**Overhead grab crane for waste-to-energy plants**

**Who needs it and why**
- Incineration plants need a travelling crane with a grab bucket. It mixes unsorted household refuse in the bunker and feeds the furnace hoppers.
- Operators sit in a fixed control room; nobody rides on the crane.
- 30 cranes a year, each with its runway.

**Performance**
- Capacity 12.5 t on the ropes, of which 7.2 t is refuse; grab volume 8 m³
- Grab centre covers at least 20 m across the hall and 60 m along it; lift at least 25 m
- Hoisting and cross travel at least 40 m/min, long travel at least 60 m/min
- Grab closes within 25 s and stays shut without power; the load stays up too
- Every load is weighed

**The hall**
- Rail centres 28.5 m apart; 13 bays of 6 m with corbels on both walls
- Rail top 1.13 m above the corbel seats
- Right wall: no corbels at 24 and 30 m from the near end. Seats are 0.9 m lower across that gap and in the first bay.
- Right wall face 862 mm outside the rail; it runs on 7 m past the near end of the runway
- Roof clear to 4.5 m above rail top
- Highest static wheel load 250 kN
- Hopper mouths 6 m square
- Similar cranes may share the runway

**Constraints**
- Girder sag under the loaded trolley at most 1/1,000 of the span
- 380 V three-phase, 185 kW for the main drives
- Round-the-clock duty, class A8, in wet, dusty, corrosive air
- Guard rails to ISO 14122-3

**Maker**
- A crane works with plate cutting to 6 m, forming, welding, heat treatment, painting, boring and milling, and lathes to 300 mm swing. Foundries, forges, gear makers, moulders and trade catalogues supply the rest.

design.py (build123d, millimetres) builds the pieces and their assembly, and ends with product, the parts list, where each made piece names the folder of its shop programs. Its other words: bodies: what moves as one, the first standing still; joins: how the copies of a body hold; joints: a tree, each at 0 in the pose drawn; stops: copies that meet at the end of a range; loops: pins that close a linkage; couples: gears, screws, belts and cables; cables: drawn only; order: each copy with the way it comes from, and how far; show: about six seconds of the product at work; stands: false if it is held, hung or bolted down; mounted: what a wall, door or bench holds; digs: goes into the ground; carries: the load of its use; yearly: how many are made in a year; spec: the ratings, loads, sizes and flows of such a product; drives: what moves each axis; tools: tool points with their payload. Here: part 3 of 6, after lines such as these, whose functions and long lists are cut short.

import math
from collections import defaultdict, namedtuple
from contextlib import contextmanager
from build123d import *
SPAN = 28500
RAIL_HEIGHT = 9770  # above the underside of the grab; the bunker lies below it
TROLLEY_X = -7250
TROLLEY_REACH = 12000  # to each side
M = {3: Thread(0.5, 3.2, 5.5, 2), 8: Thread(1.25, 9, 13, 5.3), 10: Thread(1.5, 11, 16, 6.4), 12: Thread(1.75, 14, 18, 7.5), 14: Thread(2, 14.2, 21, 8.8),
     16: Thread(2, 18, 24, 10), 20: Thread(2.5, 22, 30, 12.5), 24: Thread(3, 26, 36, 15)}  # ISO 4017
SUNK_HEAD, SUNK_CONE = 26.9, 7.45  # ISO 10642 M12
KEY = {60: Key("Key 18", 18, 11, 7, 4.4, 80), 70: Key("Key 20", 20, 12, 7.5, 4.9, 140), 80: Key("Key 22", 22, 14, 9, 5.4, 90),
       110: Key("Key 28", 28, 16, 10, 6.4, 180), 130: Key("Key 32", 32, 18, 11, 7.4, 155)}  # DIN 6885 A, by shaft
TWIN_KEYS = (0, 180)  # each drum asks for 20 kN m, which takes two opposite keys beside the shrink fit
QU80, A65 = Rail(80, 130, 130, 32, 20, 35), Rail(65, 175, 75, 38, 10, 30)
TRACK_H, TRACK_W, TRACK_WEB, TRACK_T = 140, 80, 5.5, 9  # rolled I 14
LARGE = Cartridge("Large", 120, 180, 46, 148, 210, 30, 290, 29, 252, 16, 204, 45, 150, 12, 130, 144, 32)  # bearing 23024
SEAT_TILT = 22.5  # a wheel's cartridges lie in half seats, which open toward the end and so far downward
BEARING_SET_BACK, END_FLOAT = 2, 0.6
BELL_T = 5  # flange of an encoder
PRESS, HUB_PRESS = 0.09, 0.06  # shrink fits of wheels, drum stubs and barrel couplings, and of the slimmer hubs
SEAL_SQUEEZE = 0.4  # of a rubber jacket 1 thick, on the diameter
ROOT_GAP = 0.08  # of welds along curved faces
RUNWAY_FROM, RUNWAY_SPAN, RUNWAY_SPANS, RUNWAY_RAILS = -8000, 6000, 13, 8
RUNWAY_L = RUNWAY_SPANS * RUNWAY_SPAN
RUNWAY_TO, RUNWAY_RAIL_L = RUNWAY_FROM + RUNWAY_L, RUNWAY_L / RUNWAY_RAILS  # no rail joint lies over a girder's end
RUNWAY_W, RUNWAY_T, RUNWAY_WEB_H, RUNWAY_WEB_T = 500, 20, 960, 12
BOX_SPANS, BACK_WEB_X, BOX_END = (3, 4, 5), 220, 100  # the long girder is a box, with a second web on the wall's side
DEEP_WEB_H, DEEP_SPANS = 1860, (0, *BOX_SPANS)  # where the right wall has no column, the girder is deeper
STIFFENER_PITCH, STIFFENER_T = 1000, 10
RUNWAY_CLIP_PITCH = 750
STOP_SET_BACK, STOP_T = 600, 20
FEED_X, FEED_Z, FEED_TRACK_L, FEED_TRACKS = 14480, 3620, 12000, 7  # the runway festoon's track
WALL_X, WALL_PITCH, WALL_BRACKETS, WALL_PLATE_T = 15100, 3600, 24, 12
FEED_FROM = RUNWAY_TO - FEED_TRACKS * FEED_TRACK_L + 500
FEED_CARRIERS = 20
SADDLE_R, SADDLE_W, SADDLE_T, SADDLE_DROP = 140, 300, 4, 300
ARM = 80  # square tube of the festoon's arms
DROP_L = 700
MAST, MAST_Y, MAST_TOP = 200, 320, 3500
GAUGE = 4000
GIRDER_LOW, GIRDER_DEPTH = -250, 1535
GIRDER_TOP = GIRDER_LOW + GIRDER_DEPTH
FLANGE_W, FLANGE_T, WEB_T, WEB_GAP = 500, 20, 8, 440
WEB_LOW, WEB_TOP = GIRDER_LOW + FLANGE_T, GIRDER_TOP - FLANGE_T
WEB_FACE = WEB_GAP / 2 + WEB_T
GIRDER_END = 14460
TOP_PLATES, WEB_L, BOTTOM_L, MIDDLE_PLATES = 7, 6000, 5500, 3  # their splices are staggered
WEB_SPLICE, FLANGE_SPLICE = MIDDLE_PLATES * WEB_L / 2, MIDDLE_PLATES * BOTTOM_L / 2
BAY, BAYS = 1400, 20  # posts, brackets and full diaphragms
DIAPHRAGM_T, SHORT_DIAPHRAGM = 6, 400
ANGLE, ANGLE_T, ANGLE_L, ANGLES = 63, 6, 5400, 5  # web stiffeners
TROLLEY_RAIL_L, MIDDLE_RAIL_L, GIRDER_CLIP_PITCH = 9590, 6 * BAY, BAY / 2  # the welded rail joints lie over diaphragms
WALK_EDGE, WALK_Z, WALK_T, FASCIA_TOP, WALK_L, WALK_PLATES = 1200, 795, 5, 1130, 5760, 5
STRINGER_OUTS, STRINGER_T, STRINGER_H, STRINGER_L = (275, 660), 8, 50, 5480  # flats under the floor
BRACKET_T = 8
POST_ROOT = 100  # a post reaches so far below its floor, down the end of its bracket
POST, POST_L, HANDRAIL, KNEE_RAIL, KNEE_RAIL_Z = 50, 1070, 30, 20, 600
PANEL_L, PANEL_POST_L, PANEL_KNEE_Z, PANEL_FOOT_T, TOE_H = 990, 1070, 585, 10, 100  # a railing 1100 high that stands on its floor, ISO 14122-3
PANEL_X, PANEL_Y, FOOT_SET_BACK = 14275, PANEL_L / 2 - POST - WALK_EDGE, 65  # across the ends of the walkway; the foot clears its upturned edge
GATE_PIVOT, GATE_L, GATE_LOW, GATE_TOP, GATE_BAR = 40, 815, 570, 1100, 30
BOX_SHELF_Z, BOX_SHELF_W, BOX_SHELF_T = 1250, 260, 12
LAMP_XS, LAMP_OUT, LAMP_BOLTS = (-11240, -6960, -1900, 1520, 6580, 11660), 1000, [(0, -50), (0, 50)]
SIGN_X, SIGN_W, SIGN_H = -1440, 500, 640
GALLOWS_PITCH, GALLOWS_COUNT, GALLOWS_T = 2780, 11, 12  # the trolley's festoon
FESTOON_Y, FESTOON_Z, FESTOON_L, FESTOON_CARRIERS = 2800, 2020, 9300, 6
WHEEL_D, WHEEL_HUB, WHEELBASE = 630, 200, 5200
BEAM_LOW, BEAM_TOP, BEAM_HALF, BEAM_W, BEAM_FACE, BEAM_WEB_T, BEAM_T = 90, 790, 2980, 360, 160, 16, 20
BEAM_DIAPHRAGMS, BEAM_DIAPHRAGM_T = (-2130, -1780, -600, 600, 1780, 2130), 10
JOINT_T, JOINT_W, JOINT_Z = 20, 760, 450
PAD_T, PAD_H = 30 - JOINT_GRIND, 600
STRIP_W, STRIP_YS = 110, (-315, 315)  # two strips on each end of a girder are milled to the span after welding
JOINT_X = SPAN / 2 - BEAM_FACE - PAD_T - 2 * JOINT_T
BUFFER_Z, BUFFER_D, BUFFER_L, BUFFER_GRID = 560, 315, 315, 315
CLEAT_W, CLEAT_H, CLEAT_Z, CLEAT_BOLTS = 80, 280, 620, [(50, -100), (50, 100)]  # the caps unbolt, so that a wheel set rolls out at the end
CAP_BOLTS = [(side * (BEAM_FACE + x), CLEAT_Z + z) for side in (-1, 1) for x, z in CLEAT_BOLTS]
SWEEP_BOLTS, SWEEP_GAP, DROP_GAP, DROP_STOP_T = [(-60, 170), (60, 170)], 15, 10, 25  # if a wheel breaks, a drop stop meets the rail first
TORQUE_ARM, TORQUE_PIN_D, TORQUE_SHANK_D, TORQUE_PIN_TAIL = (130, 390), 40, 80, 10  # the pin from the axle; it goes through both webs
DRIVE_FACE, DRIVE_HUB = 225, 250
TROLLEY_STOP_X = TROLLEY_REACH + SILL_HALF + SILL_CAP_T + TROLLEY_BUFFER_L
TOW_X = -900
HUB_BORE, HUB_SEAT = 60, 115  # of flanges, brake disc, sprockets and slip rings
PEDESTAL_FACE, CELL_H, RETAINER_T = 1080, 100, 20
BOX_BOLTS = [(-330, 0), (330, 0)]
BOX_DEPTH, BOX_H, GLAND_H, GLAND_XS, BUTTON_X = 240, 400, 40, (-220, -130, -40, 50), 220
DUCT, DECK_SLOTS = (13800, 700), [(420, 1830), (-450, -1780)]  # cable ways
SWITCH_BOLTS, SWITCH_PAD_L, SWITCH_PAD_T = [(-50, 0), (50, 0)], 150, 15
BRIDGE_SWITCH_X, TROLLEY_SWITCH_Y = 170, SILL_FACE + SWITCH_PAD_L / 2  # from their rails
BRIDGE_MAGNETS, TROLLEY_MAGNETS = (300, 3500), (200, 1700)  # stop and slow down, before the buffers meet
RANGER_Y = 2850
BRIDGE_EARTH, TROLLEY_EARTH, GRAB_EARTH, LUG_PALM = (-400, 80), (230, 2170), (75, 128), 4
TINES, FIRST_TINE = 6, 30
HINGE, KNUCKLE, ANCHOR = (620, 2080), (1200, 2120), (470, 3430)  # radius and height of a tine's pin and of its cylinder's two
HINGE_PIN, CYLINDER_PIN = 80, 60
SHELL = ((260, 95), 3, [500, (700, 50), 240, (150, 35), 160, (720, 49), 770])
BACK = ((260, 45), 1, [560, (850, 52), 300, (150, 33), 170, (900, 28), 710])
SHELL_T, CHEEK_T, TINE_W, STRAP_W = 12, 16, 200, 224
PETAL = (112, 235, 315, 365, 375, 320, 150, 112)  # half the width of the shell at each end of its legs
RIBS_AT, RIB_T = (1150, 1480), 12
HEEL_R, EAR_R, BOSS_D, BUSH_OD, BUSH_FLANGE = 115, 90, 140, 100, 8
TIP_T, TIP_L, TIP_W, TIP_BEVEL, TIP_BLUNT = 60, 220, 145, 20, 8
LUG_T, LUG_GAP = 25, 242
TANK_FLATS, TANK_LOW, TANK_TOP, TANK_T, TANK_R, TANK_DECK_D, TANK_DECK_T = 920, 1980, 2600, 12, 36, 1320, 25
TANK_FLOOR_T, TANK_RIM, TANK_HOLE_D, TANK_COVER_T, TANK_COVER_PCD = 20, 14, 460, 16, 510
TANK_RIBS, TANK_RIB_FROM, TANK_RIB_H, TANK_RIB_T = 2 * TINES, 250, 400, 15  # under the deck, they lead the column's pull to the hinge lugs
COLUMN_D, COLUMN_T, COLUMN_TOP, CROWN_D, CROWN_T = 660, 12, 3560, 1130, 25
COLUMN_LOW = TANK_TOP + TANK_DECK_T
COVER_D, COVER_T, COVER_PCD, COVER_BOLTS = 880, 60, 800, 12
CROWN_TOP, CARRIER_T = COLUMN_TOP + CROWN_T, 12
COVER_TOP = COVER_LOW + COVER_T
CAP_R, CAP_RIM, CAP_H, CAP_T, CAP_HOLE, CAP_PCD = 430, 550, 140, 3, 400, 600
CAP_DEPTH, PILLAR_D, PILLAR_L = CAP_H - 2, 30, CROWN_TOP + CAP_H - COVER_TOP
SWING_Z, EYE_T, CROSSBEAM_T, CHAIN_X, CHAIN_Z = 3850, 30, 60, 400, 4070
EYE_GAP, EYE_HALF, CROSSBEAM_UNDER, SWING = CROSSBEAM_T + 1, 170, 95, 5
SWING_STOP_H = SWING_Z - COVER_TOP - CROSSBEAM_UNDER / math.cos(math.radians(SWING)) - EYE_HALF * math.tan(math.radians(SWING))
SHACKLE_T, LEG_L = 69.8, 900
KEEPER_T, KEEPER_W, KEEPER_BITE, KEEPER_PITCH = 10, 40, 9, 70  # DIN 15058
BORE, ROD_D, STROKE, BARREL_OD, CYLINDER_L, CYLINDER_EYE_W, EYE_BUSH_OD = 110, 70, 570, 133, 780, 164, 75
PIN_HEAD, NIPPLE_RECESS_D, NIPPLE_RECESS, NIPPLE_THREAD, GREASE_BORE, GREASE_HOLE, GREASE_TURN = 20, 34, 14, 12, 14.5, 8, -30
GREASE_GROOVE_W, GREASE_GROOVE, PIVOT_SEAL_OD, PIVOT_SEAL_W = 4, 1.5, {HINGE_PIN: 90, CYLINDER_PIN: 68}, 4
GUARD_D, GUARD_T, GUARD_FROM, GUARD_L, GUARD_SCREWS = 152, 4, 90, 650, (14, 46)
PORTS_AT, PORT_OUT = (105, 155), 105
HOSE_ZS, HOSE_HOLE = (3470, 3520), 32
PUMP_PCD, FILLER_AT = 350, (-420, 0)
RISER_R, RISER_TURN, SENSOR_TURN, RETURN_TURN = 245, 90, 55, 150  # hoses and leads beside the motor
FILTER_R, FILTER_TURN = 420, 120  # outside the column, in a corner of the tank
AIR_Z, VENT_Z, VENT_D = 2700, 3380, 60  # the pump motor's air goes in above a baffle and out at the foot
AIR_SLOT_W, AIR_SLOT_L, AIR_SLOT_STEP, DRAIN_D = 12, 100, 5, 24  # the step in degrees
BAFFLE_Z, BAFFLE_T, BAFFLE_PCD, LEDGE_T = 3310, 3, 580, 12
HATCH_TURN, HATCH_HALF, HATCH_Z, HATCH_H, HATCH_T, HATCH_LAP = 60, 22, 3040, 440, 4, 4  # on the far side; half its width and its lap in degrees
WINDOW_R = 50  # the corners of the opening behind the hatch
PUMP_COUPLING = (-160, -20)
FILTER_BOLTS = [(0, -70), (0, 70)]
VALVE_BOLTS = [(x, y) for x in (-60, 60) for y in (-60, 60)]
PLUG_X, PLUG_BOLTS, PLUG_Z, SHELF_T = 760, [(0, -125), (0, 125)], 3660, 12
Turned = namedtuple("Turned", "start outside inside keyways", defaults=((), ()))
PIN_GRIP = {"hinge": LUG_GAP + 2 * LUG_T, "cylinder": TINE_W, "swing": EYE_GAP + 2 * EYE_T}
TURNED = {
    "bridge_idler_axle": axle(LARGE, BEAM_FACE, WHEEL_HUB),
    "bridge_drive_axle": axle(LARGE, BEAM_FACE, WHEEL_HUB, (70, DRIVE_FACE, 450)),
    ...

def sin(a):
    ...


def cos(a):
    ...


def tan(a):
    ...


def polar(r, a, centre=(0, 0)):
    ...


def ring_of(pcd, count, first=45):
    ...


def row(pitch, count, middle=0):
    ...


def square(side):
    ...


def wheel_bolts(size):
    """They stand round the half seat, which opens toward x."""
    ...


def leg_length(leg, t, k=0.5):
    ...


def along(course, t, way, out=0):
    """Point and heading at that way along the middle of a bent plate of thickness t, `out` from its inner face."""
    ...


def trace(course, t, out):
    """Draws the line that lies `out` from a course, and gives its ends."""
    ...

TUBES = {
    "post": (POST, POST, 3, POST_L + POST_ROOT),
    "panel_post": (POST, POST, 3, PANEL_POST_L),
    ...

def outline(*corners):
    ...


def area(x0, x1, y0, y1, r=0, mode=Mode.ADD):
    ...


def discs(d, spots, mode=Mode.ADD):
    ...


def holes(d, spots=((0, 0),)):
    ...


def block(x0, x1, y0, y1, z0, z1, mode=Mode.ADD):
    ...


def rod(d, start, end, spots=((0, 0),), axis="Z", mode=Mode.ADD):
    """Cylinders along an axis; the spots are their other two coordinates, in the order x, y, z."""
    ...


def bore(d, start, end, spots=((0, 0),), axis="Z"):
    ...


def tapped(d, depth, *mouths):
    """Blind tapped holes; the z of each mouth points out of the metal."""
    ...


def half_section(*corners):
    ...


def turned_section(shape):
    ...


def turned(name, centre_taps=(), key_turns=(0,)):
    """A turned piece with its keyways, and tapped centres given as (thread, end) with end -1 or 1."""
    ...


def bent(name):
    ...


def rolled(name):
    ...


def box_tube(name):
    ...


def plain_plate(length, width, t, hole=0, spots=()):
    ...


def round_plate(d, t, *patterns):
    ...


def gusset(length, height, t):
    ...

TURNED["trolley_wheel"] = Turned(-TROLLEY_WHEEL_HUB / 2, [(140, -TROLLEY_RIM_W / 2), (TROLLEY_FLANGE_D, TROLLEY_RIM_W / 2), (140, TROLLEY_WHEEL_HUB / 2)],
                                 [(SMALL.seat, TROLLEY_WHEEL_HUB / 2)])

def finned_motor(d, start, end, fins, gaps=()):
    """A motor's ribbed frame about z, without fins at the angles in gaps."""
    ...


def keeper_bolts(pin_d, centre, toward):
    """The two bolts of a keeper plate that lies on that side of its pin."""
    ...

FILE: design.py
TANK_COVER_BOLTS = ring_of(TANK_COVER_PCD, 12, 15)


def make_tank_floor():
    with BuildPart() as piece:
        with BuildSketch() as blank:
            RegularPolygon(TANK_FLATS / 2 + TANK_RIM, 6, major_radius=False)
            fillet(blank.vertices(), 60)
            holes(24, [FILLER_AT])
            holes(TANK_HOLE_D)  # for piping the pump and cleaning the tank
            holes(12, TANK_COVER_BOLTS)
        extrude(amount=TANK_FLOOR_T)
    return piece.part


def make_tank_cover():
    return round_plate(TANK_COVER_PCD + 50, TANK_COVER_T, (M[12].hole, TANK_COVER_BOLTS))


RISER_AT, SENSOR_AT = polar(RISER_R, RISER_TURN), polar(RISER_R, SENSOR_TURN)


def make_tank_deck():
    filter_at = polar(FILTER_R, FILTER_TURN)
    return round_plate(TANK_DECK_D, TANK_DECK_T, (300.5,), (16, ring_of(PUMP_PCD, 4)), (93, [filter_at]),
                       (10, [polar(v, FILTER_TURN + 90, filter_at) for _, v in FILTER_BOLTS]), (33, [RISER_AT]), (24, [SENSOR_AT, FILLER_AT]))


def make_tank_rib():
    slant = 180 / TANK_RIBS
    wall = (TANK_FLATS / 2 - TANK_T - TANK_RIB_T / 2 * sin(slant)) / cos(slant)
    with BuildPart() as piece:
        with BuildSketch():
            outline((TANK_RIB_FROM, 0), (TANK_RIB_FROM, -25), (wall - 25, -TANK_RIB_H), (wall, -TANK_RIB_H), (wall, -20), (wall - 20, 0))
        extrude(amount=TANK_RIB_T)
    return piece.part


def make_hinge_lug():
    wall, under = TANK_FLATS / 2, TANK_LOW - TANK_FLOOR_T
    toe = [(wall + TANK_RIM, TANK_LOW + 6), (wall + TANK_RIM, under), (wall - 120, under), (wall - 120, under - 15), (wall + 20, under - 90)]  # it pulls on the floor
    with BuildPart() as piece:
        with BuildSketch():
            outline((wall, TANK_LOW + 20), *toe, polar(110, -45, HINGE), (HINGE[0] + 110, HINGE[1]), (TANK_DECK_D / 2 - 40, TANK_TOP),
                    (wall + 20, TANK_TOP), (wall, TANK_TOP - 20))
            discs(220, [HINGE])
            holes(HINGE_PIN, [HINGE])
            holes(12, keeper_bolts(HINGE_PIN, HINGE, 90))
        extrude(amount=LUG_T)
    return piece.part


WINDOW_AT = 150  # from the seam, as are the angles of the column's other openings
CABLE_HOLES = [(WINDOW_AT - HATCH_TURN + turn, z) for turn, z in ((0, VENT_Z), (FILTER_TURN, AIR_Z))]
AIR_SLOTS = [(a, z) for z in (AIR_Z, VENT_Z) for turn in range(30, 360, 30) if (turn, z) not in CABLE_HOLES for a in row(AIR_SLOT_STEP, 4, turn)]
DRAINS = (60, 180, 300)  # between the ribs under the deck


def column_wall(turn, z):
    return Plane((*polar(COLUMN_D / 2 + 1, turn), z - COLUMN_LOW), (0, 0, 1), (*polar(1, turn), 0))


def make_grab_column():
    with BuildPart() as piece:
        add(rolled("grab_column"))
        for z in HOSE_ZS:
            with Locations((0, 0, z - COLUMN_LOW)), PolarLocations(COLUMN_D / 2, TINES, 180 / TINES):
                Cylinder(HOSE_HOLE / 2, 4 * COLUMN_T, rotation=(0, 90, 0), mode=Mode.SUBTRACT)
        with BuildSketch(*[column_wall(*spot) for spot in CABLE_HOLES]):
            Circle(VENT_D / 2)
        with BuildSketch(*[column_wall(*spot) for spot in AIR_SLOTS]):
            SlotOverall(AIR_SLOT_L, AIR_SLOT_W)
        with BuildSketch(*[column_wall(a, COLUMN_LOW) for a in DRAINS]):
            Circle(DRAIN_D / 2)
        extrude(amount=-2 * COLUMN_T, mode=Mode.SUBTRACT)
        low, high = row(HATCH_H, 2, HATCH_Z - COLUMN_LOW)
        window = half_section((COLUMN_D / 4, low), (COLUMN_D, low), (COLUMN_D, high), (COLUMN_D / 4, high))
        revolve(window.rotate(Axis.Z, WINDOW_AT - HATCH_HALF), revolution_arc=2 * HATCH_HALF, mode=Mode.SUBTRACT)
        fillet(piece.edges(Select.LAST).filter_by(GeomType.LINE).filter_by(Plane.XY), WINDOW_R)
        with Locations(*[Rot(Z=WINDOW_AT) * Pos(Z=HATCH_Z - COLUMN_LOW) * mouth for mouth in hatch_mouths(0)]):
            Cylinder(5, 4 * COLUMN_T, mode=Mode.SUBTRACT)
    return piece.part


def hatch_mouths(out):
    return [Rot(Z=a) * Location(Plane((COLUMN_D / 2 + out, 0, z), (0, 0, 1), (1, 0, 0))) for a in row(2 * (HATCH_HALF + HATCH_LAP), 2) for z in row(HATCH_H - 80, 2)]


def make_hatch():
    with BuildPart() as piece:
        add(bent("hatch"))
        with Locations(*hatch_mouths(0)):
            Cylinder(M[10].hole / 2, 4 * HATCH_T, mode=Mode.SUBTRACT)
    return piece.part


BAFFLE_BOLTS, BAFFLE_HOLES = ring_of(BAFFLE_PCD, 4, 25), [polar(RISER_R, a) for a in (0, SENSOR_TURN, RISER_TURN, RETURN_TURN)]


def make_baffle_ledge():
    return round_plate(COLUMN_D - 2 * COLUMN_T - 2 * ROOT_GAP, LEDGE_T, (BAFFLE_PCD - 24,), (10, BAFFLE_BOLTS))


def make_air_baffle():
    return round_plate(BAFFLE_PCD + 26, BAFFLE_T, (394,), (M[10].hole, BAFFLE_BOLTS), (VENT_D, BAFFLE_HOLES))


def make_crown_plate():
    return round_plate(CROWN_D, CROWN_T, (COLUMN_D - 50,), (24, ring_of(COVER_PCD, COVER_BOLTS, 0)))


def make_anchor_lug():
    with BuildPart() as piece:
        with BuildSketch():
            root = math.sqrt((COLUMN_D / 2) ** 2 - (TINE_W / 2 - CHEEK_T) ** 2)
            outline((root, ANCHOR[1] - 110), (ANCHOR[0], ANCHOR[1] - 65), (ANCHOR[0] + 65, ANCHOR[1]), (ANCHOR[0] + 70, COLUMN_TOP),
                    (root + 20, COLUMN_TOP), (root, COLUMN_TOP - 20))
            discs(130, [ANCHOR])
            holes(CYLINDER_PIN, [ANCHOR])
            holes(12, keeper_bolts(CYLINDER_PIN, ANCHOR, 90))
        extrude(amount=CHEEK_T)
    return piece.part


def make_grab_cover():
    return round_plate(COVER_D, COVER_T, (M[24].hole, ring_of(COVER_PCD, COVER_BOLTS, 0)))


def make_valve_carrier():  # the hoses are joined through its windows before the cover goes on
    with BuildPart() as piece:
        add(round_plate(COVER_D, CARRIER_T, (M[24].hole, ring_of(COVER_PCD, COVER_BOLTS, 0)), (160, ring_of(450, TINES, 0))))
        with Locations(*[(x, y, CARRIER_T) for x, y in VALVE_BOLTS]):
            CounterSinkHole(M[12].hole / 2, SUNK_HEAD / 2 + 0.5, counter_sink_angle=90)
    return piece.part


def make_sunk_screw():
    with BuildPart() as piece:
        revolve(half_section((0, -35), (4.8, -35), (6, -33.8), (6, -SUNK_CONE), (SUNK_HEAD / 2, 0), (0, 0)))
    return piece.part


def make_cap_pillar():
    with BuildPart() as piece:
        rod(PILLAR_D, 0, PILLAR_L)
        tapped(10, 24, Pos(Z=PILLAR_L))
    return piece.part


def make_grab_cap():
    """It opens toward z, as it lies on the spinning mandrel."""
    slope = math.degrees(math.atan2(CAP_DEPTH, CAP_RIM - CAP_R))
    with BuildPart() as piece:
        revolve(half_section((CAP_HOLE / 2, 0), (CAP_HOLE / 2, -CAP_T), (CAP_R + CAP_T * tan(slope / 2), -CAP_T),
                             polar(CAP_T, slope - 90, (CAP_RIM, CAP_DEPTH)), (CAP_RIM, CAP_DEPTH), (CAP_R, 0)))
        bore(M[10].hole, -CAP_T, 0, ring_of(CAP_PCD, 4))
    return piece.part


def make_suspension_eye():
    with BuildPart() as piece:
        with BuildSketch():
            outline((-EYE_HALF, COVER_TOP), (EYE_HALF, COVER_TOP), polar(105, 15, (0, SWING_Z)), polar(105, 165, (0, SWING_Z)))
            discs(210, [(0, SWING_Z)])
            holes(HINGE_PIN, [(0, SWING_Z)])
            holes(12, keeper_bolts(HINGE_PIN, (0, SWING_Z), 270))
        extrude(amount=EYE_T)
    return piece.part


def make_swing_stop():
    return plain_plate(2 * EYE_HALF, SWING_STOP_H, LUG_T)


def make_crossbeam():
    with BuildPart() as piece:
        with BuildSketch() as blank:
            right = [(230, SWING_Z - CROSSBEAM_UNDER), (CHAIN_X + 80, CHAIN_Z - 40), (CHAIN_X + 80, CHAIN_Z + 80)]
            outline(*right, *[(-x, z) for x, z in right[::-1]])
            fillet(blank.vertices(), 60)
            holes(BUSH_OD, [(0, SWING_Z)])
            holes(CYLINDER_PIN, [(x, CHAIN_Z) for x in row(2 * CHAIN_X, 2)])
        extrude(amount=CROSSBEAM_T)
    return piece.part


def make_chain_leg():
    """Eye, five links of 22 mm chain and a wedge socket, along y from the pin; the links are drawn as one"""
    with BuildPart() as piece:
        with BuildSketch():
            area(-62, 62, -80, 110, 40)
            holes(CYLINDER_PIN)
            holes(12, keeper_bolts(CYLINDER_PIN, (0, 0), 270))
        extrude(amount=SHACKLE_T / 2, both=True)
        for k, y in enumerate(row(100, 5, 350)):
            with BuildSketch(Plane((0, y, 0), (0, 1, 0), (1, 0, 0) if k % 2 else (0, 0, 1))):
                SlotOverall(140, 76)
                SlotOverall(96, 32, mode=Mode.SUBTRACT)
            extrude(amount=11, both=True)
        with BuildSketch():
            outline((-45, 595), (45, 595), (60, 690), (24, LEG_L), (-24, LEG_L), (-45, 690))
        extrude(amount=26, both=True)
    return piece.part


def make_plug_post():
    return box_tube("plug_post")


def make_plug_shelf():
    with BuildPart() as piece:
        with BuildSketch():
            area(CROWN_D / 2 - 10 - PLUG_X, 120, -150, 150, 20)
            holes(10, [*PLUG_BOLTS, GRAB_EARTH])
            holes(70, [(-30, 0)])
        extrude(amount=SHELF_T)
    return piece.part


def make_grab_plug_box():
    with BuildPart() as piece:
        block(-120, 120, -100, 100, 0, 260)
        fillet(piece.edges().filter_by(Axis.Y).group_by(Axis.Z)[-1], 60)
        block(-30, 30, -145, 145, 0, 8)
        bore(M[10].hole, 0, 8, PLUG_BOLTS)
        rod(64, 260, 380, [(-30, 0)])
    return piece.part


# ---- Grab power unit
PUMP_FLANGE_T = 20


def make_oil_pump():
    with BuildPart() as piece:
        revolve(half_section((0, -400), (0, -170), (120, -170), (135, 0), (135, PUMP_FLANGE_T), (200, PUMP_FLANGE_T), (200, 0), (150, 0), (150, -20),
                             (130, -185), (95, -185), (95, -400)))
        bore(M[16].hole, 0, PUMP_FLANGE_T, ring_of(PUMP_PCD, 4))
        rod(50, -460, -400)
        rod(130, -580, -460)
        block(-35, 35, 0, 125, -360, -290)
        bore(32.1, -385, -170)
        bore(132, -350, -230)
    return piece.part


def make_oil_pump_shaft():
    with BuildPart() as piece:
        revolve(turned_section(Turned(-380, [(32, -349.9), (130, -230.1), (32, -100)])))
    return piece.part

def make_pump_coupling():  # its two keyed hubs and its spider are drawn as one shrunk sleeve
    with BuildPart() as piece:
        revolve(turned_section(Turned(PUMP_COUPLING[0], [(98, -115), (120, -75), (98, PUMP_COUPLING[1])], [(32 - HUB_PRESS / 2, -90), (55 - HUB_PRESS / 2, PUMP_COUPLING[1])])))
    return piece.part


def make_pump_motor():
    with BuildPart() as piece:
        rod(390, 520, 700)
        chamfer(piece.edges().sort_by(Axis.Z)[-1], 30)
        add(finned_motor(350, 20, 520, 32, [(a - 12, a + 12) for a in (45, 135, 225, 315)]))
        rod(400, 0, 20)
        bore(M[16].hole, 0, 20, ring_of(PUMP_PCD, 4))
        bore(50, 520, 700, ring_of(PUMP_PCD + 14, 4))
        block(140, 260, -80, 80, 300, 480)
        bore(55.1, 0, 560)
        bore(212, 90, 470)
    return piece.part


def make_pump_rotor():
    with BuildPart() as piece:
        revolve(turned_section(Turned(-110, [(55, 90.1), (210, 469.9), (55, 550)])))
    return piece.part


def make_return_filter():
    with BuildPart() as piece:
        revolve(turned_section(Turned(-300, [(92, 0), (110, 120)])))
        block(-18, 18, -84, 84, 0, 8)
        bore(M[10].hole, 0, 8, FILTER_BOLTS)
    return piece.part


def make_bulkhead_fitting():
    with BuildPart() as piece:
        with BuildSketch():
            RegularPolygon(23, 6, major_radius=False)
        extrude(amount=14)
        rod(33, -TANK_DECK_T, 0)
        rod(30, -50, 40)
        bore(19, -50, 40)
    return piece.part


def screw_plug(d, high):
    with BuildPart() as piece:
        with BuildSketch():
            RegularPolygon(20, 6)
        extrude(amount=10)
        rod(24, -12, 0)
        rod(d, 10, high)
    return piece.part


def make_breather():
    return screw_plug(46, 50)


def make_drain_plug():
    return screw_plug(20, 12)


def make_tank_sensor():
    with BuildPart() as piece:
        add(screw_plug(50, 110))
        rod(10, -350, -12)
    return piece.part


def make_valve_block():
    with BuildPart() as piece:
        with BuildSketch():
            RegularPolygon(150, 6, major_radius=False, rotation=30)
        extrude(amount=-140)
        block(-45, 45, -40, 40, -220, -140)
        rod(56, -150, 150, [(0, -185)], "Y")
        bore(12, -26, 0, VALVE_BOLTS)
    return piece.part


# ---- Tines and cylinders
def petal_rows():
    """Way and half width of the shell from tip to root."""
    return [(sum(leg_length(leg, SHELL_T) for leg in SHELL[2][:k]), half) for k, half in enumerate(PETAL)]


def make_tine_shell():
    rows = petal_rows()
    with BuildPart() as petal:
        for leg, (a, u), (b, v) in zip(SHELL[2], rows, rows[1:]):
            count = 5 if isinstance(leg, tuple) else 1
            for f in (k / count for k in range(count + 1)):
                spot, heading = along(SHELL, SHELL_T, a + f * (b - a), SHELL_T / 2)
                with BuildSketch(Plane(spot, (0, 0, 1), polar(1, heading))):
                    Rectangle(2 * (u + f * (v - u)), 3 * SHELL_T)
            loft()
    with BuildPart() as piece:
        add(bent("tine_shell"))
        add(petal.part, mode=Mode.INTERSECT)
    return piece.part


def make_tine_back():
    return bent("tine_back")


def make_tine_cheek():
    with BuildPart() as piece:
        with BuildSketch():
            with BuildLine():
                inner, outer = trace(SHELL, SHELL_T, SHELL_T + ROOT_GAP), trace(BACK, SHELL_T, -ROOT_GAP)
                ear = [polar(EAR_R, a, KNUCKLE) for a in (15, 55, 92)]
                heel = [polar(HEEL_R, a, HINGE) for a in (92, 160, 235)]
                Line(inner[0], outer[0])
                Line(outer[1], ear[0])
                ThreePointArc(*ear)
                Line(ear[2], heel[0])
                ThreePointArc(*heel)
                Line(heel[2], inner[1])
            make_face()
            holes(BOSS_D + 2 * ROOT_GAP, [HINGE])
            holes(CYLINDER_PIN, [KNUCKLE])
            holes(12, keeper_bolts(CYLINDER_PIN, KNUCKLE, 205))
        extrude(amount=CHEEK_T, dir=(0, 0, 1))
    return piece.part


def make_tine_roof():
    return plain_plate(340, TINE_W - 2 * CHEEK_T, SHELL_T)


def make_tine_rib():
    return gusset(120, 180, RIB_T)


def make_tine_tip():
    with BuildPart() as piece:
        with BuildSketch():
            outline((0, -12), (TIP_L, -TIP_W / 2), (TIP_L, TIP_W / 2), (0, 12))
        extrude(amount=TIP_T)
        extrude(half_section((0, TIP_BLUNT), ((TIP_T - TIP_BLUNT) / tan(TIP_BEVEL), TIP_T), (0, TIP_T)), STRAP_W, both=True, mode=Mode.SUBTRACT)
    return piece.part


def make_hinge_boss():
    return turned("hinge_boss")


def ring_groove(name):
    """Diameter, start and width of the grease groove in the middle of a bush."""
    shape = TURNED[name]
    return min(d for d, _ in shape.inside) + 2 * GREASE_GROOVE, (shape.start + shape.inside[-1][1] - GREASE_GROOVE_W) / 2, GREASE_GROOVE_W


def greased_bush(name):
    d, start, width = ring_groove(name)
    with BuildPart() as piece:
        add(turned(name))
        bore(d, start, start + width)
        block(0, d / 2 - 0.1, -width / 2, width / 2, TURNED[name].start, TURNED[name].inside[-1][1], Mode.SUBTRACT)
    return piece.part


def make_hinge_bush():
    return greased_bush("hinge_bush")


def make_eye_bush():
    return greased_bush("eye_bush")


def make_swing_bush():
    return greased_bush("swing_bush")


def pivot_seal(d):
    """Its lip points outward, toward z."""
    a, b, w = d / 2 - 0.4, (PIVOT_SEAL_OD[d] + SEAL_SQUEEZE) / 2, PIVOT_SEAL_W
    with BuildPart() as piece:
        revolve(half_section((b, 0), (b, w), (b - 1.2, w), (b - 1.2, 1.2), (a + 2, 1.2), (a + 1.2, w), (a, w), (a + 1, 0)))
    return piece.part


def make_hinge_seal():
    return pivot_seal(HINGE_PIN)


def make_eye_seal():
    return pivot_seal(CYLINDER_PIN)


def make_grease_nipple():
    with BuildPart() as piece:
        with BuildSketch():
            RegularPolygon(11, 6, major_radius=False)
        extrude(amount=6)
        revolve(half_section((2, -8), (8, -8), (8, 6), (7, 6), (7, 10), (11, 10), (11, 13), (2, 13)))
    return piece.part


def keeper_slot(kind, d):
    """The slot's floor from the pin's axis, and where it starts and ends along the pin."""
    return d / 2 - KEEPER_BITE - 0.2, PIN_GRIP[kind] / 2 - 0.5, PIN_GRIP[kind] / 2 + KEEPER_T + 0.5


def nipple_seat(kind):
    return TURNED[kind + "_pin"].start + NIPPLE_RECESS


def slotted_pin(kind, d):
    (floor, start, end), seat = keeper_slot(kind, d), nipple_seat(kind)
    with BuildPart() as piece:
        revolve(turned_section(TURNED[kind + "_pin"]))
        block(floor, d, -d, d, start, end, Mode.SUBTRACT)
        bore(NIPPLE_RECESS_D, seat - NIPPLE_RECESS, seat)
        bore(16, seat, seat + NIPPLE_THREAD)
        revolve(half_section((0, seat), (GREASE_BORE / 2, seat), (GREASE_BORE / 2, GREASE_HOLE), (0, GREASE_HOLE + GREASE_BORE / 2 / tan(59))), mode=Mode.SUBTRACT)
        with Locations(Rot(Z=GREASE_TURN)):
            bore(GREASE_HOLE, 0, d, axis="X")
    return piece.part


def make_hinge_pin():
    return slotted_pin("hinge", HINGE_PIN)


def make_cylinder_pin():
    return slotted_pin("cylinder", CYLINDER_PIN)


def make_swing_pin():
    return slotted_pin("swing", HINGE_PIN)


def make_keeper_plate():
    with BuildPart() as piece:
        with BuildSketch():
            area(0, KEEPER_W + 5, -55, 55, 4)
            holes(M[12].hole, [(KEEPER_W / 2 + 5, y) for y in row(KEEPER_PITCH, 2)])
        extrude(amount=KEEPER_T)
    return piece.part


def make_cylinder_barrel():
    """z runs from its pin toward the rod; the pin lies along y."""
    with BuildPart() as piece:
        rod(BARREL_OD, 60, CYLINDER_L)
        block(-40, 40, -50, 50, 0, 60)
        rod(104, -CYLINDER_EYE_W / 2, CYLINDER_EYE_W / 2, axis="Y")
        block(-25, 25, 0, PORT_OUT, PORTS_AT[0] - 20, PORTS_AT[1] + 20)
        bore(EYE_BUSH_OD, -CYLINDER_EYE_W, CYLINDER_EYE_W, axis="Y")
        bore(BORE, CYLINDER_L - 135 - STROKE, CYLINDER_L - 70)
        bore(ROD_D + 0.1, 85, CYLINDER_L)
    return piece.part


PINS_APART = math.dist(ANCHOR, KNUCKLE)


def make_cylinder_rod():
    """z runs from its pin toward the piston."""
    piston = PINS_APART - CYLINDER_L + 70
    with BuildPart() as piece:
        rod(104, -CYLINDER_EYE_W / 2, CYLINDER_EYE_W / 2, axis="Y")
        rod(ROD_D, 0, piston)
        rod(BORE - 0.1, piston, piston + 65)
        rod(GUARD_D - 2 * GUARD_T, GUARD_FROM, GUARD_FROM + 60)
        bore(EYE_BUSH_OD, -CYLINDER_EYE_W, CYLINDER_EYE_W, axis="Y")
        for side in (-1, 1):
            bore(10, side * 52, side * GUARD_D, [(0, GUARD_FROM + z) for z in GUARD_SCREWS], "X")
    return piece.part


def make_rod_guard():
    with BuildPart() as piece:
        add(bent("rod_guard"))
        bore(M[10].hole, 0, GUARD_D, [(0, z - GUARD_L / 2) for z in GUARD_SCREWS], "X")
    return piece.part


# ---- Erection: each call of put() places copies, and notes their body, their joins and their step in the order.
# Every bolt goes in with threadlocker, which also seals those that reach oil; flanges on the tank lie on liquid gasket.
# Plates are welded wherever they meet, and the joins name only the seams that hold each one
places, bodies, joins, order, mounted = defaultdict(list), defaultdict(list), [], [], []
joints, couples, loops, stops, drives = [], [], [], [], []
Site = namedtuple("Site", "place body steps")
sites = [Site(Pos(Z=RAIL_HEIGHT), "runway", order)]
X, Y, Z = Vector(1, 0, 0), Vector(0, 1, 0), Vector(0, 0, 1)
FLIP = Rot(X=180)


def facing(spot, z, x=None):
    return Location(Plane(origin=spot, x_dir=x, z_dir=z))


def xz(x=0, y=0, z=0):
    """For a plate that stands along x; its thickness, or a bar's length, runs toward -y."""
    return facing((x, y, z), -Y, X)


def yz(x=0, y=0, z=0):
    """For a plate that stands along y; its thickness, or a bar's length, runs toward x."""
    return facing((x, y, z), X, Y)


def point(*spot):
    return [round(v, 3) for v in (sites[-1].place * Pos(*spot)).position]


def toward(way):
    return [round(v, 6) for v in (sites[-1].place * Pos(way)).position - sites[-1].place.position]


def step(names, way):
    move = {"path": [toward(w) for w in way]} if isinstance(way, list) else {"in_place": way} if isinstance(way, str) \
        else {"from": toward(way.normalized()), "travel": round(way.length)}
    sites[-1].steps.append({"put": names, **move})


def copy_of(piece, spot, body=None):
    places[piece].append(sites[-1].place * spot)
    bodies[body or sites[-1].body].append(f"{piece}-{len(places[piece])}")
    return f"{piece}-{len(places[piece])}"


def put(piece, spots, way, body=None, **joined):
    """A partner in weld=, press= and so on is a copy, or a list with one copy for each spot."""
    names = [copy_of(piece, spot, body) for spot in (spots if isinstance(spots, list) else [spots])]
    step(list(names), way)
    for kind, partners in joined.items():
        joins.extend([name, other[k] if isinstance(other, list) else other, kind] for other in partners for k, name in enumerate(names))
    return names if isinstance(spots, list) else names[0]


def put_unit(fixed, moving, spot, way, body=None):
    """The two parts of a bought unit, which go in together."""
    names = [copy_of(fixed, spot), copy_of(moving, spot, body)]
    step(list(names), way)
    return names


def bolts(d, length, face, spots=((0, 0),), way=None):
    with at(face):
        return put(f"Bolt M{d}x{length}", [Pos(*spot) for spot in spots], way or Z * (length + 10))


@contextmanager
def at(spot, body=None):
    sites.append(Site(sites[-1].place * spot, body or sites[-1].body, sites[-1].steps))
    yield
    sites.pop()


@contextmanager
def aside(name, spot, way, body=None):
    """What is built aside and then brought in as one."""
    sites.append(Site(sites[-1].place * spot, body or sites[-1].body, []))
    yield
    steps = sites.pop().steps
    sites[-1].steps.append({"group": name, "steps": steps})
    step(["@" + name], way)


def hinge(name, on=None, axis=Z, **more):
    joints.append({"name": name, "type": "hinge", "on": on or sites[-1].body, "moves": name, "at": point(0, 0, 0), "axis": toward(axis), **more})


def slide(name, moves, axis, reach, on=None):
    joints.append({"name": name, "type": "slide", "on": on or sites[-1].body, "moves": moves, "at": point(0, 0, 0), "axis": toward(axis), "range": reach})


def nearest(names, middles, values):
    return [min(zip(names, middles), key=lambda pair: abs(pair[1] - v))[0] for v in values]


def fit_key(d, middle, body):
    for turn in TWIN_KEYS if body in DRUMS and d > HUB_BORE else (0,):
        with at(Rot(Z=turn)):
            put(KEY[d].name, Pos(Z=middle), X * 30, body)


def shrink_on(wheel, spot, piece, side):
    """On the bench, a wheel goes from that side over its keyed shaft, which lies along z."""
    shaft = put(piece, Pos(), Z * 100)
    fit_key(*TURNED[piece.lower().replace(" ", "_")].keyways[0], sites[-1].body)
    return put(wheel, spot, Z * side * 800, press=[shaft]), shaft


def fit_cartridge(size, piece, face, shaft, body, closure, located=False):
    """The bearing is pressed into its cartridge, and both on the shaft by the inner ring. A "seal", a "cap" or an "encoder" closes it."""
    with at(face):
        with aside(f"{piece.lower()} {len(places[piece]) + 1} with bearing", Pos(), Z * 340):
            housing = put(piece, Pos(), Z * 100)
            outer, inner = put_unit(f"{size.name} bearing outer", f"{size.name} bearing inner", Pos(Z=BEARING_SET_BACK - size.deep), -Z * 100, body)
        joins.extend([[inner, shaft, "press"], [housing, outer, "press"]])
        if located:
            put("Circlip", Pos(Z=BEARING_SET_BACK - size.deep + size.width), Z * 300, body, snap=[shaft])
        mouth = Pos(Z=size.high - size.seal_w - 2)
        if closure == "encoder":
            put_unit(f"{size.name} encoder", f"{size.name} encoder shaft", mouth, Z * 120, body)
        else:
            put(f"{size.name} {closure}", mouth, Z * 300, press=[housing])


def bolt_cartridge(size, face, closure, spots=None):
    head = size.flange_t + BELL_T * (closure == "encoder")
    bolts(size.bolt, head + size.bolt, face * Pos(Z=head), spots or ring_of(size.pcd, 4), Z * 400)


# The driven wheels feed the two travels. Both geared motors of the bridge hang on one inverter and work one axis, which counts by the right wheel
BRIDGE_AXIS, TROLLEY_AXIS = "right drive wheel", "trolley drive axle"


def wheel_set(name, size, face, hub, wheel, shaft, closures, travel, rail, end):
    """About z, with y up; a drive lies toward -z. It is built on the bench, and rolls in from that end of x under the lifted beam."""
    hinge(name)
    faces = [Rot(Y=90 - 90 * side) * Pos(Z=face) * Rot(Z=0 if side == end else 2 * SEAT_TILT - 180) for side in (-1, 1)]
    with aside(f"{wheel.lower()} set {len(places[wheel]) + 1}", Pos(), [Vector(end * cos(SEAT_TILT), -sin(SEAT_TILT)) * 20, X * end * 900]):
        with at(Pos(), name):
            tyre, shaft = shrink_on(wheel, Pos(), shaft, -1)
            put(f"{size.name} spacer", Pos(Z=-hub / 2 - size.spacer), -Z * 400)
        for spot, closure in zip(faces, closures):
            fit_cartridge(size, f"{size.name} wheel cartridge", spot, shaft, name, closure)
    for spot, closure in zip(faces, closures):
        bolt_cartridge(size, spot, closure, wheel_bolts(size))
    if name in (BRIDGE_AXIS, TROLLEY_AXIS):
        couples.insert(0, {"follows": travel, "drive": name, "between": [rail, tyre], "friction": True})
    else:
        couples.append({"follows": name, "drive": travel, "between": [tyre, rail], "friction": True})


def weld_saddle(spot, arm, way):
    """The arm lies at its end toward -z."""
    cheek = put("Saddle cheek", spot * Pos(Z=-SADDLE_W / 2), way, weld=[arm])
    put("End saddle", spot, way, weld=[arm, cheek])


def festoon(name, fixed, towed, count, travel, reach, height, track):
    """Carriers along x between the fixed and the towed saddle; the tow wire draws them off one by one, but here they share the travel"""
    for k in range(1, count + 1):
        share, body = k / (count + 1), f"{name} carrier {k}"
        with at(Pos(fixed + (towed - fixed) * share, 0, height)):
            slide(body, body, X, [round(end * share, 1) for end in reach])
            put("Festoon carrier", Pos(), X * math.copysign(track, towed - fixed), body)
        couples.append({"follows": body, "drive": travel, "ratio": share, "cable": True})


BRIDGE_TIP = BEAM_HALF + BEAM_T + BUFFER_L
BRIDGE_REACH = [RUNWAY_FROM + STOP_SET_BACK + BRIDGE_TIP, RUNWAY_TO - STOP_SET_BACK - BRIDGE_TIP]
SPAN_MIDDLES = row(RUNWAY_SPAN, RUNWAY_SPANS, RUNWAY_TO - RUNWAY_L / 2)
RAIL_MIDDLES = row(RUNWAY_RAIL_L, RUNWAY_RAILS, RUNWAY_TO - RUNWAY_L / 2)
Span = namedtuple("Span", "top web lower back stiffener middle")


def weld_runway_span(deep, boxed):
    """Its top lies on z = 0."""
    kind, high = ("Deep runway", DEEP_WEB_H) if deep else ("Runway", RUNWAY_WEB_H)
    middle = -RUNWAY_T - high / 2
    lower = put("Runway flange", Pos(Z=-high - 2 * RUNWAY_T), Z * 2500)
    web = put(f"{kind} web", yz(-RUNWAY_WEB_T / 2, 0, middle), Z * 2500, weld=[lower])
    top = put("Runway flange", Pos(Z=-RUNWAY_T), Z * 500, weld=[web])
    put(f"{kind} stiffener", [xz(0, y + STIFFENER_T / 2, middle) for y in row(STIFFENER_PITCH, RUNWAY_SPAN // STIFFENER_PITCH)], X * 400, weld=[web])
    back = None
    if boxed:
        walls = put("Runway diaphragm", [xz(0, y + STIFFENER_T / 2, middle) for y in row(RUNWAY_SPAN - 2 * BOX_END, 2)], -X * 400, weld=[web, lower, top])
        back = put(f"{kind} web", yz(-BACK_WEB_X - RUNWAY_WEB_T, 0, middle), -X * 300, weld=[lower, top, *walls])
    mounted.append(lower)
    return Span(top, web, lower, back, f"{kind} stiffener", middle)


def erect_runway(side):
    """One side, with x toward the bunker. Gives the rails and the two stops."""
    top, mirror_y, spans, rails, ends = -QU80.high, toward(Y)[1], [], [], []
    deep, boxed = (DEEP_SPANS, BOX_SPANS) if side == "right" else ((), ())
    for k, y in enumerate(SPAN_MIDDLES):
        with at(Pos(0, mirror_y * y, top)):
            spans.append(weld_runway_span(k in deep, k in boxed))
        if k in deep and k - 1 in deep:  # the lengths are spliced into one girder
            joins.extend([a, b, "weld"] for a, b in zip(spans[-2][:4], spans[-1][:4]))
    for y in RAIL_MIDDLES:
        rails.append(put("Runway rail", xz(0, mirror_y * y + RUNWAY_RAIL_L / 2, top), Z * 500, weld=rails[-1:]))
    for middle, span in zip(SPAN_MIDDLES, spans):
        clips = [y for y in row(RUNWAY_CLIP_PITCH, RUNWAY_SPAN // RUNWAY_CLIP_PITCH, middle) for _ in range(2)]
        put("Runway clip", [Pos(0, mirror_y * y, top) * Rot(Z=180 * k) * Pos(QU80.foot / 2, 0) for k, y in enumerate(clips)], Z * 300,
            weld=[span.top], clamp=[nearest(rails, RAIL_MIDDLES, clips)])
    for y, span in ((RUNWAY_FROM + STOP_SET_BACK, spans[0]), (RUNWAY_TO - STOP_SET_BACK, spans[-1])):
        with at(Pos(0, mirror_y * y, top) * Rot(Z=math.copysign(90, mirror_y * y))):
            ends.append(put("Runway stop", yz(), Z * 500, weld=[span.top]))
            put("Runway stop gusset", [xz(STOP_T, v + STOP_T / 2) for v in row(280, 2)], Z * 1000, weld=[span.top, ends[-1]])
            for hand in (-1, 1):  # these lead the buffer's blow into the web
                put(span.stiffener, [Pos(x, 0) * Rot(Z=hand * 90) * xz(0, STIFFENER_T / 2, span.middle) for x in (10, 520)], Y * hand * 400, weld=[span.top, span.web])
    if side == "right":
        spots = trip_points(BRIDGE_REACH, BRIDGE_MAGNETS)
        for y, span in zip(spots, nearest(spans, SPAN_MIDDLES, spots)):
            fit_switch("Switch magnet", facing((-BRIDGE_SWITCH_X, mirror_y * y, top + SWITCH_PAD_T), Z, Y), span.top)
    return rails, ends


SUPPLY_BOX = Pos(WALL_X + WALL_PLATE_T - BOX_DEPTH / 2, FEED_FROM - 150, FEED_Z - 1900) * Rot(Z=90)
BOX_SHELF = Pos(PANEL_X - (POST + BOX_DEPTH) / 2, PANEL_Y, BOX_SHELF_Z) * Rot(Z=90)
BRIDGE_BOX = Pos(0, -GAUGE / 2) * BOX_SHELF


def erect_feed_track():
    ys, arm_z = [FEED_FROM + k * WALL_PITCH for k in range(WALL_BRACKETS)], FEED_Z + TRACK_H + ARM / 2
    plates = put("Wall plate", [yz(WALL_X, y, arm_z) for y in ys], -X * 300)
    mounted.extend(plates)
    arms = put("Wall arm", [facing((WALL_X, y, arm_z), -X, Y) for y in ys], -X * 300, weld=[plates])
    middles = [RUNWAY_TO - (k + 0.5) * FEED_TRACK_L for k in range(FEED_TRACKS)]
    tracks = [put("Runway track", xz(FEED_X, y + FEED_TRACK_L / 2, FEED_Z), -Z * 400) for y in middles]
    joins.extend([arm, track, "weld"] for arm, track in zip(arms, nearest(tracks, middles, ys)))
    drop = put("Drop arm", Pos(FEED_X + (SADDLE_W + ARM) / 2, FEED_FROM, arm_z - ARM / 2 - DROP_L), -Z * 300, weld=[arms[0]])
    weld_saddle(facing((FEED_X, FEED_FROM, FEED_Z - SADDLE_DROP), -X, -Y), drop, -X * 500)
    with at(SUPPLY_BOX):
        mounted.append(put_unit("Terminal box", "Terminal box door", Pos(), Y * 300)[0])
        put("Stop button", Pos(BUTTON_X, 0, BOX_H), Z * 100)
    with at(Pos(FEED_X, 0) * Rot(Z=90)):
        festoon("runway", FEED_FROM, MAST_Y, FEED_CARRIERS, "bridge travel", BRIDGE_REACH, FEED_Z, FEED_TRACKS * FEED_TRACK_L)


def fit_switch(piece, spot, pad_on=None):
    """It stands on z = 0, on a pad if that is to be welded to a copy."""
    with at(spot):
        if pad_on:
            put("Switch pad", Pos(Z=-SWITCH_PAD_T), Z * 300, weld=[pad_on])
        put(piece, Pos(), Z * 300)
        bolts(10, 20, Pos(Z=8), SWITCH_BOLTS, Z * 300)


def trip_points(reach, before):
    return [spot for way in before for spot in (reach[0] + way, reach[1] - way)]


def fit_earth(spot):
    put("Earth lug", spot, Z * 500)
    bolts(10, 16, spot * Pos(Z=LUG_PALM), way=Z * 500)


def fit_terminal_box(spot):
    with at(spot):
        put_unit("Terminal box", "Terminal box door", Pos(), Z * 600)
        bolts(10, 20, Pos(Z=8), BOX_BOLTS)
        put("Stop button", Pos(BUTTON_X, 0, BOX_H), Z * 100)


def build_end_beam(side, front, rails):
    """x points away from the span; front is the end, along y, that is driven. Gives the pads for the girders and the buffers."""
    top = put("End beam top", Pos(Z=BEAM_TOP - BEAM_T), Z * 300)
    walls = put("End beam diaphragm", [xz(0, y + BEAM_DIAPHRAGM_T / 2) for y in BEAM_DIAPHRAGMS], -Z * 300, weld=[top])
    webs = [put("End beam web", Pos(x, 0) * Rot(Z=90 - 90 * front) * yz(-BEAM_WEB_T / 2), X * 2 * x, weld=[top]) for x in row(2 * BEAM_FACE - BEAM_WEB_T, 2)]
    joins.extend([wall, webs[0], "weld"] for wall in walls)
    bottom = put("End beam bottom", Pos(Z=BEAM_LOW), -Z * 300, weld=webs)
    put("Bridge drop stop", [xz(0, y + DROP_STOP_T / 2, (BEAM_LOW + DROP_GAP) / 2) for y in row(2 * BEAM_DIAPHRAGMS[-1], 2)], -Z * 300, weld=[bottom])
    pads = put("Joint pad", [yz(-BEAM_FACE - PAD_T, y, JOINT_Z) for y in row(GAUGE, 2)], -X * 300, weld=[webs[0]])
    put("Torque pin", facing((0, front * (WHEELBASE / 2 + TORQUE_ARM[0]), WHEEL_D / 2 + TORQUE_ARM[1]), -X), -X * 400, weld=webs)
    ends = [Rot(Z=90 + 90 * end) * xz(0, -BEAM_HALF) for end in (front, -front)]
    for end, sense in zip(ends, (-front, front)):
        with at(end * Pos(0, CLEAT_Z, -BEAM_T)):
            put("End beam cleat", [Rot(Z=90 - 90 * hand * sense) * Pos(BEAM_FACE, 0) for hand in (-1, 1)], Z * 300, weld=[webs])
    if side == "right":
        mast = put("Tow mast", Pos(FEED_X - SPAN / 2 - (SADDLE_W + MAST) / 2, MAST_Y, BEAM_TOP), Z * 300, weld=[top])
        weld_saddle(yz(FEED_X - SPAN / 2, MAST_Y, FEED_Z - SADDLE_DROP), mast, X * 300)
    for end, kind, closures in ((front, "drive", ("seal", "cap")), (-front, "idler", ("cap", "encoder" if side == "right" else "cap"))):
        with at(yz(0, end * WHEELBASE / 2, WHEEL_D / 2)):
            rail, = nearest(rails, RAIL_MIDDLES, [point(0, 0, 0)[1]])
            wheel_set(f"{side} {kind} wheel", LARGE, BEAM_FACE, WHEEL_HUB, "Bridge wheel", f"Bridge {kind} axle", closures, "bridge travel", rail, end)
    body, lug = f"{side} drive wheel", Pos(front * TORQUE_ARM[0], TORQUE_ARM[1], -DRIVE_FACE - 160)
    with at(yz(0, front * WHEELBASE / 2, WHEEL_D / 2)):
        fit_key(*TURNED["bridge_drive_axle"].keyways[1], body)
        with aside(f"{side} travel drive", Pos(), -Z * 400):
            unit = [copy_of("Left bridge gearmotor" if side == "left" else "Bridge gearmotor", Rot(Y=180)), copy_of("Bridge gearmotor output", FLIP, body)]
            step(list(unit), Z * 100)
            put("Torque bush", lug, Z * 200, press=[unit[0]])
        with at(FLIP, body):
            bolts(20, 60, Pos(Z=DRIVE_FACE + DRIVE_HUB))
        with at(lug * FLIP):
            put("Large washer", Pos(), Z * 40)
            bolts(16, 30, Pos(Z=3))
    # 7.5 kW at 1450 rpm through 41:1, on each side: 6.1 kN at the tread, and 70 m/min
    drives.append({"joint": BRIDGE_AXIS, "by": unit, "rated": 1920, "peak": 3840, "speed": 212, "brake": True})
    buffers = []
    for end in ends:
        with at(end * Pos(Z=BEAM_T)):
            put("End beam cap", Pos(Z=-BEAM_T), Z * 200)
            bolts(16, 40, Pos(), CAP_BOLTS)
            buffers.append(put("Bridge buffer", Pos(0, BUFFER_Z), Z * 200))
            put("Rail sweep", Pos(), Z * 200)
            bolts(20, 30, Pos(0, BUFFER_Z, 12), square(BUFFER_GRID))
            bolts(16, 30, Pos(Z=12), SWEEP_BOLTS)
    if side == "right":
        fit_switch("Limit switch", facing((BRIDGE_SWITCH_X, 0, BEAM_LOW - SWITCH_PAD_T), -Z, Y), bottom)
        fit_switch("Distance sensor", Pos(0, RANGER_Y, BEAM_TOP))
    return pads[::-front], buffers


def railing(plates, middles, brackets, posts, pieces):
    """Posts along x on the outside of an upturned edge at y = 0, with the floor at z = 0. Gives the two rails."""
    stakes = put("Post", [Pos(x, -POST / 2, -POST_ROOT) for x in posts], -Y * 200, weld=[brackets, nearest(plates, middles, posts)])
    rails = []
    for piece, y, z, way in ((pieces[0], -POST / 2, POST_L + HANDRAIL / 2, Z), (pieces[1], KNEE_RAIL / 2, KNEE_RAIL_Z, Y)):
        length = TUBES[piece.lower().replace(" ", "_")][3]
        spans = row(length, len(plates))
        rails.append([])
        for x in spans:
            rails[-1].append(put(piece, yz(x - length / 2, y, z), way * 100, weld=rails[-1][-1:]))
        joins.extend([stake, rail, "weld"] for stake, rail in zip(stakes, nearest(rails[-1], spans, posts)))
    return rails


def weld_panel_posts(floor, walkway, piece="Panel post"):
    """On the walkway, the post toward that end of x stands outside the upturned edge."""
    foot = put("Short panel foot" if walkway else "Panel foot", Pos(-walkway * FOOT_SET_BACK / 2, 0), Z * 200, weld=[floor])
    seats = [floor if end == walkway else foot for end in (-1, 1)]
    return foot, put(piece, [Pos(x, 0, PANEL_FOOT_T) for x in row(PANEL_L - POST, 2)], Z * 1200, weld=[seats])


def weld_panel(floor, walkway=0):
    """Along x, on a floor at z = 0, with y toward the drop. Gives its posts."""
    foot, posts = weld_panel_posts(floor, walkway)
    with at(Pos(Z=PANEL_FOOT_T)):
        put("Toe board", xz(0, WALK_T / 2, TOE_H / 2), Z * 200, weld=[foot])
        put("Panel knee rail", yz(-PANEL_L / 2, (POST + KNEE_RAIL) / 2, PANEL_KNEE_Z), Y * 100, weld=posts)
        put("Panel handrail", yz(-PANEL_L / 2, 0, PANEL_POST_L + HANDRAIL / 2), Z * 100, weld=posts)
    return posts


def fit_gate(post):
    """The way onto the crane; it opens inward."""
    with at(Pos(PANEL_L / 2 - POST - GATE_PIVOT, 0)):
        unit = put_unit("Gate hinge", "Gate", Pos(), Y * 300, "gate")
        hinge("gate", range=[0, 90], holds_by="hand")
    joins.append([unit[0], post, "weld"])
    stops.extend({"joint": "gate", "at": end, "between": unit} for end in (0, 90))


WEB_MIDDLES = row(WEB_L, MIDDLE_PLATES + 2)


def build_girder(far):
    """Gives the plates of each web, the rail under the trolley and the two stops."""
    top_middles = row(2 * GIRDER_END / TOP_PLATES, TOP_PLATES)
    full, short = row(BAY, BAYS), row(BAY, BAYS - 1) + [side * (TROLLEY_STOP_X + x) for side in (-1, 1) for x in (10, 300)]
    tops = []
    for x in top_middles:
        tops.append(put("Top flange", Pos(x, 0, WEB_TOP), Z * 300, weld=tops[-1:]))
    walls = put("Full diaphragm", [yz(x - DIAPHRAGM_T / 2) for x in full], -Z * 300, weld=[nearest(tops, top_middles, full)])
    put("Short diaphragm", [yz(x - DIAPHRAGM_T / 2) for x in short], -Z * 1600, weld=[nearest(tops, top_middles, short)])
    webs = {}
    for side in (-1, 1):
        middles, angles = row(ANGLE_L, ANGLES), []
        for x in middles:
            spot = facing((x - side * ANGLE_L / 2, side * WEB_GAP / 2, WEB_TOP - SHORT_DIAPHRAGM - 20), X * side, -Y * side)
            angles.append(put("Web stiffener", spot, Y * side * 200))
        joins.extend([wall, angle, "weld"] for wall, angle in zip(walls, nearest(angles, middles, full)))
        webs[side] = []
        for x in WEB_MIDDLES:
            above = [top for top, u in zip(tops, top_middles) if abs(u - x) < WEB_L / 2 + GIRDER_END / TOP_PLATES]
            piece, spot = ("Girder web", Pos(x, 0, (WEB_TOP + WEB_LOW) / 2)) if abs(x) < WEB_SPLICE else ("Girder web end", Rot(Z=180 * (x < 0)))
            webs[side].append(put(piece, Pos(0, side * (WEB_GAP + WEB_T) / 2) * spot * xz(0, WEB_T / 2), Y * side * 200, weld=above + webs[side][-1:]))
    joins.extend([wall, web, "weld"] for wall, web in zip(walls, nearest(webs[-1], WEB_MIDDLES, full)))
    bottoms, ends = [], []
    for k, x in enumerate(row(BOTTOM_L, MIDDLE_PLATES), 1):
        bottoms.append(put("Bottom flange", Pos(x, 0, GIRDER_LOW), -Z * 300, weld=[webs[-1][k], webs[1][k], *bottoms[-1:]]))
    for k, turn in ((0, 180), (-1, 0)):
        pair = [webs[-1][k], webs[1][k]]
        with at(Rot(Z=turn)):
            put("Bottom flange end", xz(), -Z * 600, weld=[bottoms[k], *pair])
            plate = put("Joint plate", yz(JOINT_X), X * 600, weld=pair)
            put("Joint strip", [yz(JOINT_X + JOINT_T, y, JOINT_Z) for y in STRIP_YS], X * 600, weld=[plate])
            put("Girder seat", Pos((JOINT_X + GIRDER_END) / 2, 0, BEAM_TOP), X * 600, weld=pair)
            put("Girder cap", yz(GIRDER_END - 25, 0, (WEB_TOP + BEAM_TOP + FLANGE_T) / 2), X * 200, weld=pair)
            ends.append(put("Trolley stop", yz(TROLLEY_STOP_X, 0, GIRDER_TOP + 200), Z * 300, weld=[tops[k]]))
            put("Trolley stop gusset", xz(TROLLEY_STOP_X + STOP_T, STOP_T / 2, GIRDER_TOP), Z * 500, weld=[tops[k], ends[-1]])
    rails, start, clips = [], -TROLLEY_RAIL_L - MIDDLE_RAIL_L / 2, [x for x in row(GIRDER_CLIP_PITCH, 2 * BAYS) for _ in range(2)]
    for piece, length in (("Trolley rail", TROLLEY_RAIL_L), ("Middle trolley rail", MIDDLE_RAIL_L), ("Trolley rail", TROLLEY_RAIL_L)):
        rails.append(put(piece, yz(start, 0, GIRDER_TOP), Z * 500, weld=rails[-1:]))
        start += length
    put("Girder clip", [Pos(x, 0, GIRDER_TOP) * Rot(Z=90 + 180 * k) * Pos(A65.foot / 2, 0) for k, x in enumerate(clips)], Z * 200,
        weld=[nearest(tops, top_middles, clips)], clamp=[nearest(rails, row(MIDDLE_RAIL_L, 3), clips)])
    for side in (-1, 1):
        put("Duct grommet", facing((DUCT[0], side * (WEB_FACE - 6), DUCT[1]), Y * side), Y * side * 300, press=[webs[side][-1]])
    spots = trip_points((-TROLLEY_REACH, TROLLEY_REACH), TROLLEY_MAGNETS) if far else []
    for x, flange in zip(spots, nearest(tops, top_middles, spots)):
        fit_switch("Switch magnet", Pos(x, TROLLEY_SWITCH_Y, GIRDER_TOP + SWITCH_PAD_T), flange)
    return webs, rails[0], ends


def build_walkway(webs):
    xs, middles = row(BAY, BAYS), row(WALK_L, WALK_PLATES)
    brackets = put("Walkway bracket", [yz(x - BRACKET_T / 2) for x in xs], -Y * 300, weld=[nearest(webs, WEB_MIDDLES, xs)])
    spans, stringers, plates = row(STRINGER_L, WALK_PLATES), defaultdict(list), []
    for out in STRINGER_OUTS:
        for x in spans:
            stringers[out].append(put("Walkway stringer", yz(x - STRINGER_L / 2, -out, WALK_Z - WALK_T - STRINGER_H / 2), Z * 200, weld=stringers[out][-1:]))
        joins.extend([bracket, flat, "weld"] for bracket, flat in zip(brackets, nearest(stringers[out], spans, xs)))
    for x, *flats in zip(middles, *stringers.values()):
        plates.append(put("Walkway plate", yz(x), Z * 1200, weld=flats + plates[-1:]))
    joins.extend([bracket, plate, "weld"] for bracket, plate in zip(brackets, nearest(plates, middles, xs)))
    under = WALK_Z - WALK_T - 15
    put("Lamp pad", [Pos(x, -LAMP_OUT, under) for x in LAMP_XS], -Z * 300, weld=[nearest(plates, middles, LAMP_XS)])
    with at(Pos(0, -WALK_EDGE, WALK_Z)):
        rails = railing(plates, middles, brackets, xs, ("Handrail", "Knee rail"))
        put("Sign", xz(SIGN_X, 0, FASCIA_TOP - WALK_Z - 5 + SIGN_H / 2), -Y * 200, weld=[rails[1][2], plates[2]])
    left_end = Pos(-PANEL_X, PANEL_Y, WALK_Z) * Rot(Z=90)
    with at(left_end):
        _, left = weld_panel_posts(plates[0], -1, "Gate post")
    with at(Pos(PANEL_X, PANEL_Y, WALK_Z) * Rot(Z=-90)):
        right = weld_panel(plates[-1], 1)
    joins.extend([post, rail[k], "weld"] for rail in rails for post, k in ((left[0], 0), (right[1], -1)))
    with at(BOX_SHELF * Pos(Z=-BOX_SHELF_T)):
        shelf = put("Box shelf", Pos(), Y * 300, weld=right)
        put("Shelf gusset", [facing((x + BRACKET_T / 2, -BOX_DEPTH / 2, 0), -X, Y) for x in row(PANEL_L - POST, 2)], Y * 300, weld=[shelf, right[::-1]])
    with at(left_end):
        fit_gate(left[1])
    fit_terminal_box(BOX_SHELF)
    fit_earth(BOX_SHELF * Pos(*BRIDGE_EARTH))
    for x in LAMP_XS:
        with at(Pos(x, -LAMP_OUT, under)):
            put_unit("Lamp body", "Lamp shade", Pos(), -Z * 900)
            bolts(10, 20, Pos(Z=-8) * FLIP, LAMP_BOLTS, [Z * 25, X * math.copysign(400, BAY * round(x / BAY) - x)])


FESTOON_FIXED = (GALLOWS_COUNT - 1) * GALLOWS_PITCH / 2 - (GALLOWS_T + ARM) / 2

def build_girder_track(webs):
    xs, middles, out = row(GALLOWS_PITCH, GALLOWS_COUNT), row(FESTOON_L, 3), FESTOON_Y - GAUGE / 2
    gallows = put("Festoon gallows", [yz(x - GALLOWS_T / 2) for x in xs], Y * 300, weld=[nearest(webs, WEB_MIDDLES, xs)])
    tracks = [put("Girder track", yz(x - FESTOON_L / 2, out, FESTOON_Z), Y * 300) for x in middles]
    joins.extend([arm, track, "weld"] for arm, track in zip(gallows, nearest(tracks, middles, xs)))
    drop = put("Drop arm", Pos(FESTOON_FIXED, out - (SADDLE_W + ARM) / 2, FESTOON_Z + TRACK_H + 60 - DROP_L), -Z * 300, weld=[gallows[-1]])
    weld_saddle(facing((FESTOON_FIXED, out, FESTOON_Z - SADDLE_DROP), Y, -X), drop, Y * 500)
    with at(Pos(0, out)):
        festoon("girder", FESTOON_FIXED, TROLLEY_X + TOW_X, FESTOON_CARRIERS, "trolley travel", TROLLEY_RANGE, FESTOON_Z, len(tracks) * FESTOON_L)


TROLLEY_RANGE = [-TROLLEY_REACH - TROLLEY_X, TROLLEY_REACH - TROLLEY_X]
PEDESTAL_Y = LARGE.deep / 2 - PEDESTAL_FACE
